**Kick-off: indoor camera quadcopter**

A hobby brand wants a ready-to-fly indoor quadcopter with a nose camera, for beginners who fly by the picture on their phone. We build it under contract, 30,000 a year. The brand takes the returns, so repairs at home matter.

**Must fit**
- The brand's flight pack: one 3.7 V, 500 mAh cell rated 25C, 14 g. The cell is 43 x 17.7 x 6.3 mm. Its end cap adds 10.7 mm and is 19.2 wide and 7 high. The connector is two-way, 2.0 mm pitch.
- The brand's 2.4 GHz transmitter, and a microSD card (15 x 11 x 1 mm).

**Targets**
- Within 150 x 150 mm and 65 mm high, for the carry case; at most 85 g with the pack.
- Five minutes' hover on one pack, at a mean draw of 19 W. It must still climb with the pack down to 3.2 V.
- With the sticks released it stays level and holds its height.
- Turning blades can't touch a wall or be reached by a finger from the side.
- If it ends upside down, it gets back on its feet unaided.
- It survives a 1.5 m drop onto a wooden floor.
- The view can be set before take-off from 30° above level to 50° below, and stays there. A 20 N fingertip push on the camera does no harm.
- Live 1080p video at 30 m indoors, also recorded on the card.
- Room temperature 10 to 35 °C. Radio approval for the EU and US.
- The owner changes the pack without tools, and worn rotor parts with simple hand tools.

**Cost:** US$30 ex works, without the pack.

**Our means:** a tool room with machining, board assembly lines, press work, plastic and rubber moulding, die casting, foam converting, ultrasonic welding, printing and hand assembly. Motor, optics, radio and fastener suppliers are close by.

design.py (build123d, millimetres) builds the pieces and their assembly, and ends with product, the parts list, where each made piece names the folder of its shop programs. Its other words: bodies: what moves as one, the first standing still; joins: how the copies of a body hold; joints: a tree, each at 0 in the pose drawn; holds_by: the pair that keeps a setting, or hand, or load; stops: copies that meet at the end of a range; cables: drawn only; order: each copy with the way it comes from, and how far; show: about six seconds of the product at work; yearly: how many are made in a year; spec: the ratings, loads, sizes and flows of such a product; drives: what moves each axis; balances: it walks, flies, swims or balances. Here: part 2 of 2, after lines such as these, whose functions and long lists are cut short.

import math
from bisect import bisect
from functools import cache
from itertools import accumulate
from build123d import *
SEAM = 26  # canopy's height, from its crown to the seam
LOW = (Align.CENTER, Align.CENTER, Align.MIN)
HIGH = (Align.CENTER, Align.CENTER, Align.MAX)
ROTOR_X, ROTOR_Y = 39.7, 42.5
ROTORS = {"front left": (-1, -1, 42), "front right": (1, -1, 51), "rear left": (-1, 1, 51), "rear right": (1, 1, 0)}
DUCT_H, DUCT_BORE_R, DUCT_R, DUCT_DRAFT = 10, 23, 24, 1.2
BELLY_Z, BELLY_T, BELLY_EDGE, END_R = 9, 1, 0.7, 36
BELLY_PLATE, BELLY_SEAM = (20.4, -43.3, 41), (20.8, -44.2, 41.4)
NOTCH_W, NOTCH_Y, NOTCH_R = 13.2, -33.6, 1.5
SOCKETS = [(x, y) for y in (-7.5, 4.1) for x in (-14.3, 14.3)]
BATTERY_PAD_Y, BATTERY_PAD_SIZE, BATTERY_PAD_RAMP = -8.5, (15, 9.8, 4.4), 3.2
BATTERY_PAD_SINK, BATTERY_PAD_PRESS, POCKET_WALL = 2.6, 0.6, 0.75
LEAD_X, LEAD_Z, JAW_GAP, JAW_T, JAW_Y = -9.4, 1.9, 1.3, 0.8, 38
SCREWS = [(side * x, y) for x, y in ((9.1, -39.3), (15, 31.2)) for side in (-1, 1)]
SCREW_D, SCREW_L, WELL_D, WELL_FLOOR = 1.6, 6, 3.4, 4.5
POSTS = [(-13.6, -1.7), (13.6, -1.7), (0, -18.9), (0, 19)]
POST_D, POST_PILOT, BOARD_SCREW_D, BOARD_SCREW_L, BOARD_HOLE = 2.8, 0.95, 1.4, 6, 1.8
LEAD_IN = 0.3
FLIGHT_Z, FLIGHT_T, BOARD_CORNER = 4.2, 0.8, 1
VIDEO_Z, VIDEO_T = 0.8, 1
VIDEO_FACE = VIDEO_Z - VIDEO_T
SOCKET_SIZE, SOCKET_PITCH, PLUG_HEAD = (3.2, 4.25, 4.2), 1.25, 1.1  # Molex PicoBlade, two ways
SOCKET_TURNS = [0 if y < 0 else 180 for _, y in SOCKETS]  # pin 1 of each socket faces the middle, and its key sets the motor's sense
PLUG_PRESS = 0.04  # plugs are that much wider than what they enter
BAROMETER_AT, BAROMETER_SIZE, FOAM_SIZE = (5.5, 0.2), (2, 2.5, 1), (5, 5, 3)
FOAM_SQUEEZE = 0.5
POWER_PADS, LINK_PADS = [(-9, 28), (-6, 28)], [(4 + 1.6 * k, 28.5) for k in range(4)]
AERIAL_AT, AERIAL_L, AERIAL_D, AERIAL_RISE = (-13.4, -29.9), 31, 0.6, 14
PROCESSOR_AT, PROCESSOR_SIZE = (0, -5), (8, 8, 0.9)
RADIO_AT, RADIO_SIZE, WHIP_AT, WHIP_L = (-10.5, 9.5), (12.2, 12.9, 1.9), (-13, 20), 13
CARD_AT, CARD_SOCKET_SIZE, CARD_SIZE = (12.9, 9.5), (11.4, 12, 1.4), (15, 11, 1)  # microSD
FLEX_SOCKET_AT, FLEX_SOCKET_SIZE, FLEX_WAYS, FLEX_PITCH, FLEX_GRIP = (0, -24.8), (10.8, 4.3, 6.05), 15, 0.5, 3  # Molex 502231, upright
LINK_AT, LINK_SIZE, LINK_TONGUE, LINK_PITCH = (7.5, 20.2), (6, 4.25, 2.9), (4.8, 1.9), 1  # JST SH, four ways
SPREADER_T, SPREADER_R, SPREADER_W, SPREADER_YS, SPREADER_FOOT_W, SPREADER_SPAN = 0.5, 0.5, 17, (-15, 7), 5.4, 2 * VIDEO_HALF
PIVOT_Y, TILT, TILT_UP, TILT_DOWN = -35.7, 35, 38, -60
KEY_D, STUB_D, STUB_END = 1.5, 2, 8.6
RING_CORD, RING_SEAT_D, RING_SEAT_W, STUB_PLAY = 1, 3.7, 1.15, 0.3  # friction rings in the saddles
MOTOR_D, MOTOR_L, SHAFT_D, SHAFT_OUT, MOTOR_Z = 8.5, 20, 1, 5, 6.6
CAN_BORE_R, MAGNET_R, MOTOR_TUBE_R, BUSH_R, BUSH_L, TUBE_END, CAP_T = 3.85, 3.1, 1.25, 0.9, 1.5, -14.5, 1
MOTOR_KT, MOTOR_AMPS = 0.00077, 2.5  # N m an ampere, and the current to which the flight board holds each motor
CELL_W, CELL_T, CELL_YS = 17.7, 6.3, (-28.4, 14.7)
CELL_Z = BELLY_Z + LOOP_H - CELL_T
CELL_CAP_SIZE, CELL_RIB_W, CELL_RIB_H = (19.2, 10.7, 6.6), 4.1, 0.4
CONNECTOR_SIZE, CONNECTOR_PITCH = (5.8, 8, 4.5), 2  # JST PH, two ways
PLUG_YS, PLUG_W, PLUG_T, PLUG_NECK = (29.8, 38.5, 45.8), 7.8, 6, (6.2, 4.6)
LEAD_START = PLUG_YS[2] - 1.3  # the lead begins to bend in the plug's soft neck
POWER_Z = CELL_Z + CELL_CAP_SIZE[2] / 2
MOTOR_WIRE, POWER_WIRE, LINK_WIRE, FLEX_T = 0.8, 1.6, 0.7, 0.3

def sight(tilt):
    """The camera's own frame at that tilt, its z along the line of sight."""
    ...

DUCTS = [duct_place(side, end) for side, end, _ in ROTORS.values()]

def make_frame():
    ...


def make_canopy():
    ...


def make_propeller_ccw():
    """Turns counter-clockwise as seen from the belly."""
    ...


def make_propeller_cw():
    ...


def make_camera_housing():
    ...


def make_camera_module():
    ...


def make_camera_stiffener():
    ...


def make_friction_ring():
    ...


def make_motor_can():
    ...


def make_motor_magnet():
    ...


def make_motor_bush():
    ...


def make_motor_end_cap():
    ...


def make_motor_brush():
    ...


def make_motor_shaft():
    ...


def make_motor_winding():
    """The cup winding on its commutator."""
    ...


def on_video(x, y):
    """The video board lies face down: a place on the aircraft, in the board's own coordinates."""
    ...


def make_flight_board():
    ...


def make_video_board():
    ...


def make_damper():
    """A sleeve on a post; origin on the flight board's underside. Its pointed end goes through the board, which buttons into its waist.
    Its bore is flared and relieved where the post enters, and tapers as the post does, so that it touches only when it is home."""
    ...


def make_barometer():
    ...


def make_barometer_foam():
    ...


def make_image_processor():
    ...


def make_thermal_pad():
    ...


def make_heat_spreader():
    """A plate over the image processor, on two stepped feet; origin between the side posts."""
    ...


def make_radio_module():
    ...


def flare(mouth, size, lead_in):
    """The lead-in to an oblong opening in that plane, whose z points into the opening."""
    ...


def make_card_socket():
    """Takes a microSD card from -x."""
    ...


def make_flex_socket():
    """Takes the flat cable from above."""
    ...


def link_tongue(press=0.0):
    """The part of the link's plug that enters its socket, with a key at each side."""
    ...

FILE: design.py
def make_link_socket():
    with BuildPart() as socket:
        Box(*LINK_SIZE, align=LOW)
        add(link_tongue(), mode=Mode.SUBTRACT)
        add(flare(Plane((0, LINK_SIZE[1] / 2, LINK_SIZE[2] / 2), x_dir=(1, 0, 0), z_dir=(0, -1, 0)), LINK_TONGUE, LEAD_IN), mode=Mode.SUBTRACT)
    return socket.part


def make_link_plug():
    with BuildPart() as plug:
        add(link_tongue(PLUG_PRESS))
        with Locations((0, LINK_SIZE[1] / 2, LINK_SIZE[2] / 2)):
            Box(LINK_SIZE[0] - 1, 1.8, LINK_SIZE[2] - 0.4, align=(Align.CENTER, Align.MIN, Align.CENTER))
    return plug.part


def make_control_aerial():
    """A quarter-wave wire that stands clear of the boards, bent back along the canopy's side, out of the flat cable's way."""
    with BuildPart() as aerial:
        with BuildLine():
            FilletPolyline((0, 0, 0), (0, 0, -AERIAL_RISE), (0, AERIAL_L - AERIAL_RISE, -AERIAL_RISE), radius=2)
        with BuildSketch():
            Circle(AERIAL_D / 2)
        sweep()
    return aerial.part


def make_video_aerial():
    with BuildPart() as whip:
        Cylinder(AERIAL_D / 2 + 0.2, WHIP_L, align=LOW)
    return whip.part


def plug_tongue(press=0.0):
    """The part of a motor plug that enters its socket, with the key. Pin 1 lies toward +y."""
    with BuildPart() as tongue:
        with Locations((0, 0, SOCKET_SIZE[2])):
            Box(SOCKET_SIZE[0] - 1.2, SOCKET_SIZE[1] - 1 + press, 3, align=HIGH)
            with Locations((1, 0)):
                Box(0.6, 0.8, 3, align=HIGH)
    return tongue.part


def make_motor_socket():
    with BuildPart() as socket:
        Box(*SOCKET_SIZE, align=LOW)
        add(plug_tongue(), mode=Mode.SUBTRACT)
    return socket.part


def make_motor_plug():
    with BuildPart() as plug:
        add(plug_tongue(PLUG_PRESS))
        with Locations((0, 0, SOCKET_SIZE[2])):
            Box(SOCKET_SIZE[0] - 0.2, SOCKET_SIZE[1], PLUG_HEAD, align=LOW)
        with Locations(*[(0, side * SOCKET_PITCH / 2, SOCKET_SIZE[2] + PLUG_HEAD) for side in (-1, 1)]):
            Box(1.2, 0.95, 0.8, align=HIGH, mode=Mode.SUBTRACT)
    return plug.part


# ---------------------------------------------------------------- battery (underside on z = 0), power plug, screws

def battery_pad_section():
    """Corners in y and z. The ramp begins flush with the belly."""
    half, top = BATTERY_PAD_SIZE[1] / 2, BATTERY_PAD_SIZE[2]
    return [(-half, 0), (half, 0), (half, BATTERY_PAD_SINK), (half - BATTERY_PAD_RAMP, top), (-half, top)]


def make_battery_pad():
    with BuildPart() as pad:
        with BuildSketch(Plane.YZ):
            Polygon(*battery_pad_section(), align=None)
        extrude(amount=BATTERY_PAD_SIZE[0] / 2, both=True)
    return pad.part


def make_battery_cell():
    with BuildPart() as cell:
        with Locations((0, sum(CELL_YS) / 2, 0)):
            Box(CELL_W, CELL_YS[1] - CELL_YS[0], CELL_T, align=LOW)
        fillet(cell.edges().filter_by(Axis.Z).group_by(Axis.Y)[0], 2.5)
        fillet([e for e in cell.edges().filter_by(Plane.XY) if e.center().Y < CELL_YS[1] - 0.1], 1.4)
    return cell.part


def make_battery_cap():
    with BuildPart() as cap:
        with Locations((0, CELL_YS[1] + CELL_CAP_SIZE[1] / 2, 0)):
            Box(*CELL_CAP_SIZE, align=LOW)
            fillet(cap.edges().filter_by(Axis.Y), 0.6)
            Box(CELL_RIB_W, CELL_CAP_SIZE[1], CELL_CAP_SIZE[2] + CELL_RIB_H, align=LOW)
    return cap.part


def connector_body(press=0.0):
    with BuildPart() as body:
        with Locations((0, CELL_YS[1] + CELL_CAP_SIZE[1] + CONNECTOR_SIZE[1] / 2, CELL_CAP_SIZE[2] / 2)):
            Box(CONNECTOR_SIZE[0] + press, *CONNECTOR_SIZE[1:])
            Box(1.2, CONNECTOR_SIZE[1], CONNECTOR_SIZE[2] / 2 + 0.35, align=HIGH)  # key against a reversed plug
    return body.part


def make_battery_connector():
    with BuildPart() as connector:
        add(connector_body(PLUG_PRESS))
        mouth = CELL_YS[1] + CELL_CAP_SIZE[1] + CONNECTOR_SIZE[1]
        with BuildSketch(Plane.XZ.offset(-mouth)):  # JST PH: two contacts side by side across the width, plus toward +x
            with Locations(*[(side * CONNECTOR_PITCH / 2, CELL_CAP_SIZE[2] / 2) for side in (-1, 1)]):
                Rectangle(0.8, 0.8)
        extrude(amount=3, mode=Mode.SUBTRACT)
    return connector.part


def make_power_plug():
    """A moulded plug with a ribbed, tapering strain relief."""
    front, shoulder, rear = PLUG_YS
    middle = CELL_CAP_SIZE[2] / 2
    with BuildPart() as plug:
        for y, size in ((front, (PLUG_W, PLUG_T)), (shoulder, (PLUG_W, PLUG_T)), (rear, PLUG_NECK)):
            with BuildSketch(Plane.XZ.offset(-y)), Locations((0, middle)):
                RectangleRounded(*size, 0.7)
        loft(ruled=True)
        for y in (shoulder + 0.6, rear - 2.1):
            with Locations((0, y, middle - PLUG_T / 2), (0, y, middle + PLUG_T / 2)):
                Box(PLUG_W, 1.1, 3.4, mode=Mode.SUBTRACT)
        with Locations(*[(side * (PLUG_W / 2 - 0.6), shoulder + 2.8, middle) for side in (-1, 1)]):
            Box(2.4, 1.1, PLUG_T, mode=Mode.SUBTRACT)
        add(connector_body(), mode=Mode.SUBTRACT)
    return plug.part


def tapping_screw(d, length):
    """Pan head, cross recess."""
    head_d, head_h = 1.9 * d, 0.83 * d
    with BuildPart() as screw:
        Cylinder(head_d / 2, head_h, align=LOW)
        fillet(screw.edges().group_by(Axis.Z)[-1], 0.4 * d)
        with BuildSketch(Plane.XZ):
            Polygon((0, 0), (0, -length), (0.15, -length), (d / 2, 0.8 * d - length), (d / 2, 0), align=None)
        revolve()
        with Locations((0, 0, head_h)), PolarLocations(0, 2, 45, 180):
            Box(1.1 * d, 0.25 * d, 0.5 * d, align=HIGH, mode=Mode.SUBTRACT)
    return screw.part


def make_body_screw():
    return tapping_screw(SCREW_D, SCREW_L)


def make_board_screw():
    return tapping_screw(BOARD_SCREW_D, BOARD_SCREW_L)


# ---------------------------------------------------------------- places

HOME = Location((0, 0, SEAM))
FLIGHT = HOME * Location((0, 0, FLIGHT_Z))
VIDEO = HOME * Location((0, 0, VIDEO_Z), (0, 180, 0))
CAMERA = HOME * sight(TILT)
BATTERY = HOME * Location((0, 0, CELL_Z))
MOTORS = [HOME * duct * Location((0, 0, MOTOR_Z), (180, 0, 0)) for duct in DUCTS]
PROPELLERS = {name: HOME * Location((side * ROTOR_X, end * ROTOR_Y, 0), (0, 0, angle)) for name, (side, end, angle) in ROTORS.items()}


def flight_top(at, above=0.0):
    return FLIGHT * Location((*at, FLIGHT_T + above))


def video_top(at, above=0.0):
    return VIDEO * Location((*on_video(*at), VIDEO_T + above))


if __name__ == "__main__":
    can, magnet, bush, end_cap, brush = make_motor_can(), make_motor_magnet(), make_motor_bush(), make_motor_end_cap(), make_motor_brush()
    shaft, winding, socket, plug = make_motor_shaft(), make_motor_winding(), make_motor_socket(), make_motor_plug()
    propeller_ccw, propeller_cw = make_propeller_ccw(), make_propeller_cw()
    damper, ring, body_screw, board_screw = make_damper(), make_friction_ring(), make_body_screw(), make_board_screw()
    assembly = Compound(children=[
        HOME * make_frame(),  # Frame-1
        HOME * make_canopy(),  # Canopy-1
        *[HOME * Location((x, y, WELL_FLOOR)) * body_screw for x, y in SCREWS],  # Body screw
        *[motor * can for motor in MOTORS],  # Motor can
        *[motor * magnet for motor in MOTORS],  # Motor magnet
        *[motor * Location((0, 0, z)) * bush for motor in MOTORS for z in (0.5 - BUSH_L, TUBE_END)],  # Motor bush
        *[motor * end_cap for motor in MOTORS],  # Motor end cap
        *[motor * Rotation(0, 0, turn) * brush for motor in MOTORS for turn in (0, 180)],  # Motor brush
        *[motor * shaft for motor in MOTORS],  # Motor shaft
        *[motor * winding for motor in MOTORS],  # Motor winding
        PROPELLERS["front left"] * propeller_ccw,  # Front propeller CCW-1
        PROPELLERS["front right"] * propeller_cw,  # Front propeller CW-1
        PROPELLERS["rear left"] * propeller_cw,  # Rear propeller CW-1
        PROPELLERS["rear right"] * propeller_ccw,  # Rear propeller CCW-1
        FLIGHT * make_flight_board(),  # Flight board-1
        *[FLIGHT * Location(post) * damper for post in POSTS],  # Damper
        *[flight_top(at) * Rotation(0, 0, turn) * socket for at, turn in zip(SOCKETS, SOCKET_TURNS)],  # Motor socket
        *[flight_top(at) * Rotation(0, 0, turn) * plug for at, turn in zip(SOCKETS, SOCKET_TURNS)],  # Motor plug
        flight_top(BAROMETER_AT) * make_barometer(),  # Barometer-1
        flight_top(BAROMETER_AT, BAROMETER_SIZE[2] - FOAM_SQUEEZE) * make_barometer_foam(),  # Barometer foam-1
        FLIGHT * Location(AERIAL_AT) * make_control_aerial(),  # Control aerial-1
        VIDEO * make_video_board(),  # Video board-1
        video_top(PROCESSOR_AT) * make_image_processor(),  # Image processor-1
        video_top(PROCESSOR_AT, PROCESSOR_SIZE[2]) * make_thermal_pad(),  # Thermal pad-1
        video_top((0, POSTS[1][1])) * make_heat_spreader(),  # Heat spreader-1
        video_top(RADIO_AT) * make_radio_module(),  # Radio module-1
        video_top(WHIP_AT) * make_video_aerial(),  # Video aerial-1
        video_top(CARD_AT) * make_card_socket(),  # Card socket-1
        video_top(FLEX_SOCKET_AT) * make_flex_socket(),  # Flex socket-1
        video_top(LINK_AT) * make_link_socket(),  # Link socket-1
        video_top(LINK_AT) * make_link_plug(),  # Link plug-1
        *[video_top(post, SPREADER_T if post[0] else 0) * board_screw for post in POSTS],  # Board screw
        CAMERA * make_camera_housing(),  # Camera housing-1
        CAMERA * make_camera_module(),  # Camera module-1
        CAMERA * make_camera_stiffener(),  # Camera stiffener-1
        *[CAMERA * Location((side * (NOTCH_W + RING_SEAT_W) / 2, 0, 0), (0, 90, 0)) * ring for side in (-1, 1)],  # Friction ring
        HOME * Location((0, BATTERY_PAD_Y, BELLY_Z - BATTERY_PAD_SINK)) * make_battery_pad(),  # Battery pad-1
        BATTERY * make_battery_cell(),  # Battery cell-1
        BATTERY * make_battery_cap(),  # Battery cap-1
        BATTERY * make_battery_connector(),  # Battery connector-1
        BATTERY * make_power_plug(),  # Power plug-1
    ])


# ---------------------------------------------------------------- wiring

def run(points, body="airframe"):
    """A cable's way through points given with their directions, heights from the seam."""
    return [[body, [round(v, 2) for v in Vector(p) + Vector(0, 0, SEAM)], [round(v, 3) for v in Vector(way).normalized()]] for p, way in points]


def twisted_pair(line, across, last_across):
    """Two motor wires along one line, twisted between its plain ends; across and last_across: how they lie side by side there."""
    fine, side, frames = 10 * LEAD_STEPS, Vector(across), []
    for k in range(fine + 1):
        way = line.tangent_at(k / fine)
        side = (side - way * side.dot(way)).normalized()
        frames.append((line.position_at(k / fine), side, way.cross(side)))
    twist = math.atan2(frames[-1][2].dot(Vector(last_across)), side.dot(Vector(last_across))) % math.pi + LEAD_HALF_TURNS * math.pi
    (first, last), close = LEAD_TWISTED, MOTOR_WIRE + 0.05
    wires = []
    for sign in (-1, 1):
        spots = []
        for k, (centre, one, other) in enumerate(frames):
            share = min(max((k / fine - first) / (last - first), 0), 1)
            angle = twist * (share - math.sin(2 * math.pi * share) / (2 * math.pi))
            gap = close + (SOCKET_PITCH - close) * (1 - math.cos(math.pi * max(k / fine - last, 0) / (1 - last))) / 2
            spots.append(centre + (one * math.cos(angle) + other * math.sin(angle)) * sign * gap / 2)
        wires.append(run([(spots[k], spots[min(k + 1, fine)] - spots[max(k - 1, 0)]) for k in range(0, fine + 1, 10)]))
    return wires


# Corners of the motor leads' way, as distance inward along the inner spoke and height; then as distance from the plug and height
LEAD_WAY, LEAD_ARCH = [(0.8, MOTOR_Z + MOTOR_L), (6.45, 29.8), (6.45, 11.1), (18, 11.1), (DUCT_R + 1, 11.9)], [(12, 11.9), (6, 13.8), (0, 13.8)]
LEAD_BEND, LEAD_HALF_TURNS, LEAD_TWISTED, LEAD_STEPS = 3.3, 5, (0.12, 0.9), 36
PLUG_TOP = FLIGHT_Z + FLIGHT_T + SOCKET_SIZE[2] + PLUG_HEAD - 0.8


def motor_leads(duct, socket):
    corners = [duct.position - duct.x_axis.direction * r + Vector(0, 0, z) for r, z in LEAD_WAY]
    toward = (Vector(corners[-1].X, corners[-1].Y) - Vector(socket)).normalized()
    corners += [Vector(socket) + toward * r + Vector(0, 0, z) for r, z in (*LEAD_ARCH, (0, PLUG_TOP))]
    return twisted_pair(Wire(FilletPolyline(corners, radius=LEAD_BEND).edges()), duct.y_axis.direction, (0, 1, 0))


def power_wire(side, pad):
    """The outer (+1) or inner (-1) wire of the loop round the tail. They pass the jaws one above the other, and lie on their pads."""
    plug, turn, back = Vector(0, LEAD_START, POWER_Z), Vector(LEAD_X, LEAD_START, LEAD_Z), Vector(0, -1, 0)
    chord, aside = turn - plug, side * (POWER_WIRE + 0.05) / 2
    down, over = chord.normalized(), Vector(0, 0, -aside)
    centre, radius, angles = plug + chord / 2, chord.length / 2 + aside, [math.radians(angle) for angle in range(0, 180, 45)]
    loop = [(centre - (down * math.cos(a) + back * math.sin(a)) * radius, down * math.sin(a) - back * math.cos(a)) for a in angles]
    loop.append((turn + (down + Vector(0, 0, -1)).normalized() * aside, back))
    jaws = [(Vector(LEAD_X, y, LEAD_Z) + over, back) for y in (BELLY_SEAM[2] - 1, JAW_Y)]
    end = Vector(*pad, FLIGHT_Z - POWER_WIRE / 2)
    return run([*loop, *jaws, (end, (end.X - LEAD_X, end.Y - JAW_Y, 0))])


LINK_BEND, LINK_REACH, LINK_DEEP = 2.6, 33, -6.5


def link_wire(k):
    """A wire of the link, with a loop in the canopy's tail: the plug can be drawn out by hand, and the soft-mounted flight board floats."""
    plug = Vector(LINK_AT[0] + (k - 1.5) * LINK_PITCH, LINK_AT[1] + LINK_SIZE[1] / 2 + 1.8, VIDEO_FACE - LINK_SIZE[2] / 2)
    (x, y), high = LINK_PADS[k], FLIGHT_Z - LINK_BEND
    middle, radius = (high + LINK_DEEP) / 2, (high - LINK_DEEP) / 2
    loop = [((plug.X, LINK_REACH, LINK_DEEP), (0, 1, 0)), (((plug.X + x) / 2, LINK_REACH + radius, middle), (0, 0, 1)), ((x, LINK_REACH, high), (0, -1, 0))]
    return run([(plug, (0, 1, 0)), *loop, ((x, y + LINK_BEND, high), (0, -1, 0)), ((x, y, FLIGHT_Z), (0, 0, 1))])


FLEX_EXIT, FLEX_BEND, FLEX_LOOP_Z, FLEX_CREST = 3.4, 2.8, -11.6, (-29.6, -5)


def flex_way(k):
    """One conductor of the camera's flat cable. Its loop hangs in the canopy and pays out as the camera tilts; its stiffened end runs straight into the socket."""
    x, y, tilt = (k - (FLEX_WAYS - 1) / 2) * FLEX_PITCH, FLEX_SOCKET_AT[1], math.radians(TILT)
    start = (x, PIVOT_Y + FLEX_EXIT * math.sin(tilt), -FLEX_EXIT * math.cos(tilt))
    loop = [((x, y - 2 * FLEX_BEND, FLEX_LOOP_Z), (0, 0, -1)), ((x, y - FLEX_BEND, FLEX_LOOP_Z - FLEX_BEND), (0, 1, 0)), ((x, y, FLEX_LOOP_Z), (0, 0, 1))]
    end = (x, y, VIDEO_FACE - FLEX_SOCKET_SIZE[2] + FLEX_GRIP)
    return run([(start, (0, math.cos(tilt), math.sin(tilt)))], "camera") + run([((x, *FLEX_CREST), (0, 0, -1)), *loop, (end, (0, 0, 1))])


MOTOR = "brushed coreless drone motor 8520, reversing, shaft 1, 3.7 V 2.2 A, 46000 rpm, white leads, clockwise on its shaft with plus on pin 2"
PACK = "lithium polymer flight pack 1S 3.7 V 500 mAh 25C, with end cap and JST PH socket"
CAMERA_UNIT = "camera module 1080p, 8.5 x 8.5, wide-angle lens, 15-way flat cable 30 long"
FOUR = range(1, 5)
PROPELLER_COPIES = ["Front propeller CCW-1", "Front propeller CW-1", "Rear propeller CW-1", "Rear propeller CCW-1"]
ON_FLIGHT = [*(f"Motor socket-{k}" for k in FOUR), "Barometer-1"]
ON_VIDEO = ["Image processor-1", "Radio module-1", "Video aerial-1", "Card socket-1", "Flex socket-1", "Link socket-1"]
SIGHT = list(CAMERA.z_axis.direction)
FROM_BELLY, FROM_CANOPY, FROM_TAIL = [0, 0, 1], [0, 0, -1], [0, 1, 0]


def motor_copies(k):
    return [f"Motor {part}-{k}" for part in ("can", "magnet", "end cap", "shaft", "winding")] + [f"Motor {part}-{n}" for part in ("bush", "brush") for n in (2 * k - 1, 2 * k)]


def throttle(*turns):
    """Turns of each rotor in its lifting sense."""
    return {f"{name} rotor": 360 * n * side * end for (name, (side, end, _)), n in zip(ROTORS.items(), turns)}


product = {
    "name": "Indoor FPV micro quadcopter",
    "yearly": 30000,
    "pieces": {
        "Frame": {"folder": "frame", "material": "PP", "finish": "white plastic"},
        "Canopy": {"folder": "canopy", "material": "ABS", "finish": "white plastic"},
        "Camera housing": {"folder": "camera_housing", "material": "ABS", "finish": "white plastic"},
        "Front propeller CCW": {"folder": "propeller_ccw", "material": "PA6", "finish": "black plastic"},
        "Front propeller CW": {"folder": "propeller_cw", "material": "PA6", "finish": "black plastic"},
        "Rear propeller CCW": {"folder": "propeller_ccw", "material": "PA6", "finish": "white plastic"},
        "Rear propeller CW": {"folder": "propeller_cw", "material": "PA6", "finish": "white plastic"},
        # The boards' black is their solder mask
        "Flight board": {"folder": "flight_board", "material": "FR4", "finish": "black plastic"},
        "Video board": {"folder": "video_board", "material": "FR4", "finish": "black plastic"},
        "Damper": {"folder": "damper", "material": "silicone", "finish": "dark grey rubber"},
        "Barometer foam": {"folder": "barometer_foam", "material": "foam", "finish": "black foam"},
        "Battery pad": {"folder": "battery_pad", "material": "foam", "finish": "black foam"},
        "Thermal pad": {"folder": "thermal_pad", "material": "silicone", "finish": "grey rubber"},
        "Heat spreader": {"folder": "heat_spreader", "material": "aluminium 5052-H32", "finish": "aluminium"},
        "Motor can": {"bought": MOTOR, "material": "steel, nickel plated", "finish": "nickel", "grams": 2},
        "Motor magnet": {"bought": MOTOR, "material": "neodymium magnet", "finish": "nickel", "grams": 2.35},
        "Motor bush": {"bought": MOTOR, "material": "sintered bronze", "finish": "bronze", "grams": 0.02},
        "Motor end cap": {"bought": MOTOR, "material": "PBT", "finish": "#d9d8cc plastic", "grams": 0.1},
        "Motor brush": {"bought": MOTOR, "material": "precious-metal leaf", "finish": "brass", "grams": 0.003},
        "Motor shaft": {"bought": MOTOR, "material": "stainless steel", "finish": "steel", "grams": 0.15},
        "Motor winding": {"bought": MOTOR, "material": "copper", "finish": "copper", "grams": 0.75},
        "Motor socket": {"bought": "Molex PicoBlade 53047-0210 socket, 2 ways, 2.5 A", "material": "PA66", "finish": "#efe9dc plastic", "grams": 0.06},
        "Motor plug": {"bought": "Molex PicoBlade 51021-0200 plug, 2 ways, 2.5 A", "material": "PA66", "finish": "white plastic", "grams": 0.05},
        "Barometer": {"bought": "barometer BMP280", "material": "steel lid on laminate", "finish": "steel", "grams": 0.02},
        "Control aerial": {"bought": "wire aerial 2.4 GHz, 31 mm", "material": "copper wire", "finish": "grey plastic", "grams": 0.05},
        "Image processor": {"bought": "image processor 1080p H.264 with memory, QFN-68, 0.7 W", "material": "epoxy", "finish": "black plastic", "grams": 0.2},
        "Radio module": {"bought": "shielded Wi-Fi module 5 GHz, USB, 3.3 V 0.8 W, to 85 C", "material": "nickel silver on laminate", "finish": "nickel", "grams": 0.6},
        "Video aerial": {"bought": "wire aerial 5 GHz, 13 mm", "material": "copper wire", "finish": "grey plastic", "grams": 0.05},
        "Card socket": {"bought": "microSD socket Molex 104031-0811", "material": "stainless steel", "finish": "steel", "grams": 0.3},
        "Flex socket": {"bought": "upright flat cable socket Molex 502231-1500", "material": "LCP", "finish": "#d8cdb4 plastic", "grams": 0.35},
        "Link socket": {"bought": "JST SH socket SM04B, 4 ways, 1 A", "material": "PA66", "finish": "#efe9dc plastic", "grams": 0.1},
        "Link plug": {"bought": "JST SH plug SHR-04V, 4 ways, 1 A", "material": "PA66", "finish": "white plastic", "grams": 0.05},
        "Camera module": {"bought": CAMERA_UNIT, "material": "glass and LCP", "finish": "black plastic", "grams": 0.9},
        "Camera stiffener": {"bought": CAMERA_UNIT, "material": "polyimide", "finish": "#4a3210 plastic", "grams": 0.02},
        "Friction ring": {"bought": f"ORING {STUB_D}x{RING_CORD}", "material": "rubber NBR", "finish": "black rubber"},
        "Battery cell": {"bought": PACK, "material": "foil pouch, lithium polymer", "finish": "#1f5aa6 plastic", "grams": 12.6},
        "Battery cap": {"bought": PACK, "material": "ABS", "finish": "black plastic", "grams": 1.1},
        "Battery connector": {"bought": PACK, "material": "PA66", "finish": "white plastic", "grams": 0.3},
        "Power plug": {"bought": "moulded battery plug for JST PH, solid pins, on 22 AWG leads", "material": "PVC", "finish": "black plastic", "grams": 0.9},
        "Body screw": {"bought": f"TAPPING {SCREW_D}x{SCREW_L}", "finish": "zinc steel"},
        "Board screw": {"bought": f"TAPPING {BOARD_SCREW_D}x{BOARD_SCREW_L}", "finish": "zinc steel"},
    },
    "bodies": {
        "airframe": ["Frame-1"],
        **{f"{name} propeller": [PROPELLER_COPIES[k - 1], f"Motor shaft-{k}", f"Motor winding-{k}"] for k, name in zip(FOUR, ROTORS)},
        "camera": ["Camera housing-1", "Camera module-1", "Camera stiffener-1", "Friction ring-1", "Friction ring-2"],
    },
    "joins": [
        *[[f"Motor can-{k}", "Frame-1", join] for k in FOUR for join in ("press", "snap")],
        *[[PROPELLER_COPIES[k - 1], f"Motor shaft-{k}", "press"] for k in FOUR],
        *[[copy, "Flight board-1", "solder"] for copy in (*ON_FLIGHT, "Control aerial-1")],
        *[[copy, "Video board-1", "solder"] for copy in ON_VIDEO],
        # The plugs hold by their contacts and friction locks, and pull off by hand
        *[[f"Motor plug-{k}", f"Motor socket-{k}", "press"] for k in FOUR],
        ["Link plug-1", "Link socket-1", "press"],
        ["Power plug-1", "Battery connector-1", "press"],
        ["Barometer foam-1", "Barometer-1", "glue"],  # by a sticky rim, which leaves the port free
        ["Thermal pad-1", "Heat spreader-1", "glue"],  # by its own tack, until the screws squeeze it
        ["Camera stiffener-1", "Camera module-1", "glue"],
        ["Camera module-1", "Camera housing-1", "glue"],
        ["Battery pad-1", "Frame-1", "press"],  # the pocket's walls take the pack's drag
        ["Battery cell-1", "Frame-1", "press"],  # by friction between foam and loops; it slides out toward the tail by hand
    ],
    "joints": [
        *[{"name": f"{name} rotor", "type": "hinge", "on": "airframe", "moves": f"{name} propeller", "at": [side * ROTOR_X, end * ROTOR_Y, SEAM + MOTOR_Z], "axis": [0, 0, 1]} for name, (side, end, _) in ROTORS.items()],
        {"name": "camera tilt", "type": "hinge", "on": "airframe", "moves": "camera", "at": [0, PIVOT_Y, SEAM], "axis": [1, 0, 0], "range": [TILT_DOWN - TILT, TILT_UP - TILT], "holds_by": ["Friction ring-1", "Frame-1"]},
    ],
    "stops": [
        {"joint": "camera tilt", "at": TILT_DOWN - TILT, "between": ["Camera housing-1", "Frame-1"]},
        {"joint": "camera tilt", "at": TILT_UP - TILT, "between": ["Camera housing-1", "Canopy-1"]},
    ],
    # Direct drive. Full throttle on 3.7 V: 28,500 rpm, 2.2 A and 28 g of thrust each; 23 g on 3.2 V. Hover: 22,500 rpm and 1.4 A.
    # The peak is the torque at the flight board's current limit. Left to itself, a blocked winding of 0.56 ohm would draw 6 A.
    "drives": [{"joint": f"{name} rotor", "by": [f"Motor can-{k}", f"Motor shaft-{k}"], "rated": 0.0017, "peak": round(MOTOR_KT * MOTOR_AMPS, 4), "speed": 180000, "brake": False} for k, name in zip(FOUR, ROTORS)],
    "balances": True,
    # VBAT: the flight pack, 3.0 to 4.2 V, 12.5 A; 5 A in a hover and 10.9 A with all motors at their limit. It reaches the flight board by the black power lead
    #   and a 12 A fuse. Like most flight packs it has no guard circuit of its own: the controller reads its voltage, to land at 3.2 V.
    #   Pulling the power plug stops everything, and resistors hold all bridges open unless the controller drives them.
    # Motors: each hangs on an H-bridge of CSD17313Q2 and CSD25302Q2 switches (5 A, reversing), by a white twisted pair and a PicoBlade plug (2.5 A).
    #   The four motors are alike. The bridges of the clockwise diagonal are crossed on the board, so that it turns against the other.
    #   Each bridge has a 20 milliohm shunt on an input of the controller, which holds the motor to 2.5 A and stops it after 0.3 s at that limit.
    # 2.8 V: linear regulator on the flight board, 60 mA, for controller, gyro and accelerometer, barometer and 2.4 GHz receiver.
    # 5 V: step-up converter on the flight board, 0.45 A, from any VBAT over 2.5 V (0.85 A in at 3.0 V). It reaches the video board with a serial line by the four-wire link (1 A).
    # Video board: step-down converters give 3.3 V, 0.4 A, for Wi-Fi, card and flash, and 1.1 V, 0.65 A; a regulator gives 1.8 V, 0.1 A.
    #   Without the rotors' wash it heats up: a temperature switch stops its converters at 75 C, and starts them again at 65.
    # Camera: 3.3 V, 1.8 V, control and two data lanes by the flat cable. There are no brakes, encoders or fans.
    "cables": [
        *[{"d": MOTOR_WIRE, "finish": "white plastic", "through": wire} for duct, at in zip(DUCTS, SOCKETS) for wire in motor_leads(duct, at)],
        *[{"d": POWER_WIRE, "finish": "black rubber", "through": power_wire(side, pad)} for side, pad in zip((1, -1), POWER_PADS)],
        *[{"d": LINK_WIRE, "finish": f"{colour} plastic", "through": link_wire(k)} for k, colour in enumerate(("red", "black", "yellow", "white"))],
        *[{"d": FLEX_T, "finish": "#4a2410 plastic", "through": flex_way(k)} for k in range(FLEX_WAYS)],
    ],
    # Plugs come on their leads, and the power lead and link are soldered to the flight board before it goes in
    "order": [
        {"put": ["Frame-1"]},
        {"group": "flight controller", "steps": [
            {"put": ["Flight board-1"]},
            {"put": ON_FLIGHT, "from": FROM_BELLY, "travel": 10},
            {"put": ["Control aerial-1"], "from": FROM_CANOPY, "travel": 10},
            {"put": ["Barometer foam-1"], "from": FROM_BELLY, "travel": 10},
            {"put": [f"Damper-{k}" for k in FOUR], "from": FROM_BELLY, "travel": 10},
        ]},
        {"put": ["@flight controller"], "from": FROM_CANOPY, "travel": 20},
        {"group": "video unit", "steps": [{"put": ["Video board-1"]}, {"put": ON_VIDEO, "from": FROM_CANOPY, "travel": 10}]},
        # It passes under the control aerial from the tail, and drops over the two dowels, as the heat spreader does after it.
        {"put": ["@video unit"], "path": [[0, 0, -3.5], [0, 20, 0], [0, 0, -20]]},
        {"group": "cooler", "steps": [{"put": ["Heat spreader-1"]}, {"put": ["Thermal pad-1"], "from": FROM_BELLY, "travel": 10}]},
        {"put": ["@cooler"], "from": FROM_CANOPY, "travel": 20},
        {"put": [f"Board screw-{k}" for k in FOUR], "from": FROM_CANOPY, "travel": 20},
        {"put": ["Link plug-1"], "from": FROM_TAIL, "travel": 8},
        {"group": "camera head", "steps": [
            {"put": ["Camera housing-1"]},
            {"put": ["Camera module-1", "Camera stiffener-1"], "from": [-v for v in SIGHT], "travel": 12},
            {"put": ["Friction ring-1"], "from": [-1, 0, 0], "travel": 5},
            {"put": ["Friction ring-2"], "from": [1, 0, 0], "travel": 5},
        ]},
        # With the head in its saddles, the flat cable's end goes straight into its upright socket from the open side.
        {"put": ["@camera head"], "from": FROM_CANOPY, "travel": 20},
        *[{"put": motor_copies(k), "from": FROM_CANOPY, "travel": 30} for k in FOUR],
        {"put": [f"Motor plug-{k}" for k in FOUR], "from": FROM_BELLY, "travel": 10},
        # Turned so that two blades straddle the canopy's rim, a propeller also comes off with the canopy on.
        {"put": PROPELLER_COPIES, "from": FROM_CANOPY, "travel": 15},
        {"put": ["Canopy-1"], "from": FROM_CANOPY, "travel": 25},
        {"put": [f"Body screw-{k}" for k in FOUR], "from": FROM_BELLY, "travel": 15},
        {"put": ["Battery pad-1"], "from": FROM_BELLY, "travel": 15},
        {"put": ["Battery cell-1", "Battery cap-1", "Battery connector-1"], "from": FROM_TAIL, "travel": 75},
        {"put": ["Power plug-1"], "from": FROM_TAIL, "travel": 15},
    ],
    "show": [
        {"move": {"camera tilt": -85}, "seconds": 1},
        {"move": throttle(-2, 0, -2, 0), "seconds": 1.2},
        {"move": {**throttle(1, 3, 1, 3), "camera tilt": -35}, "seconds": 1.3},
        {"move": {**throttle(11, 13, 11, 13), "camera tilt": 0}, "seconds": 2.5, "steady": True},
    ],
    "spec": {
        "size": [130, 134, 55], "grams": 69, "volts": 3.7, "watts": 19, "run_hours": 0.083,
        # a fingertip that drives the camera against its stops, and each rotor's full thrust
        "loads": [{"joint": "camera tilt", "newtons": 20}, *[{"on": f"Motor can-{k}", "newtons": 0.3, "way": FROM_CANOPY} for k in FOUR]],
    },
}
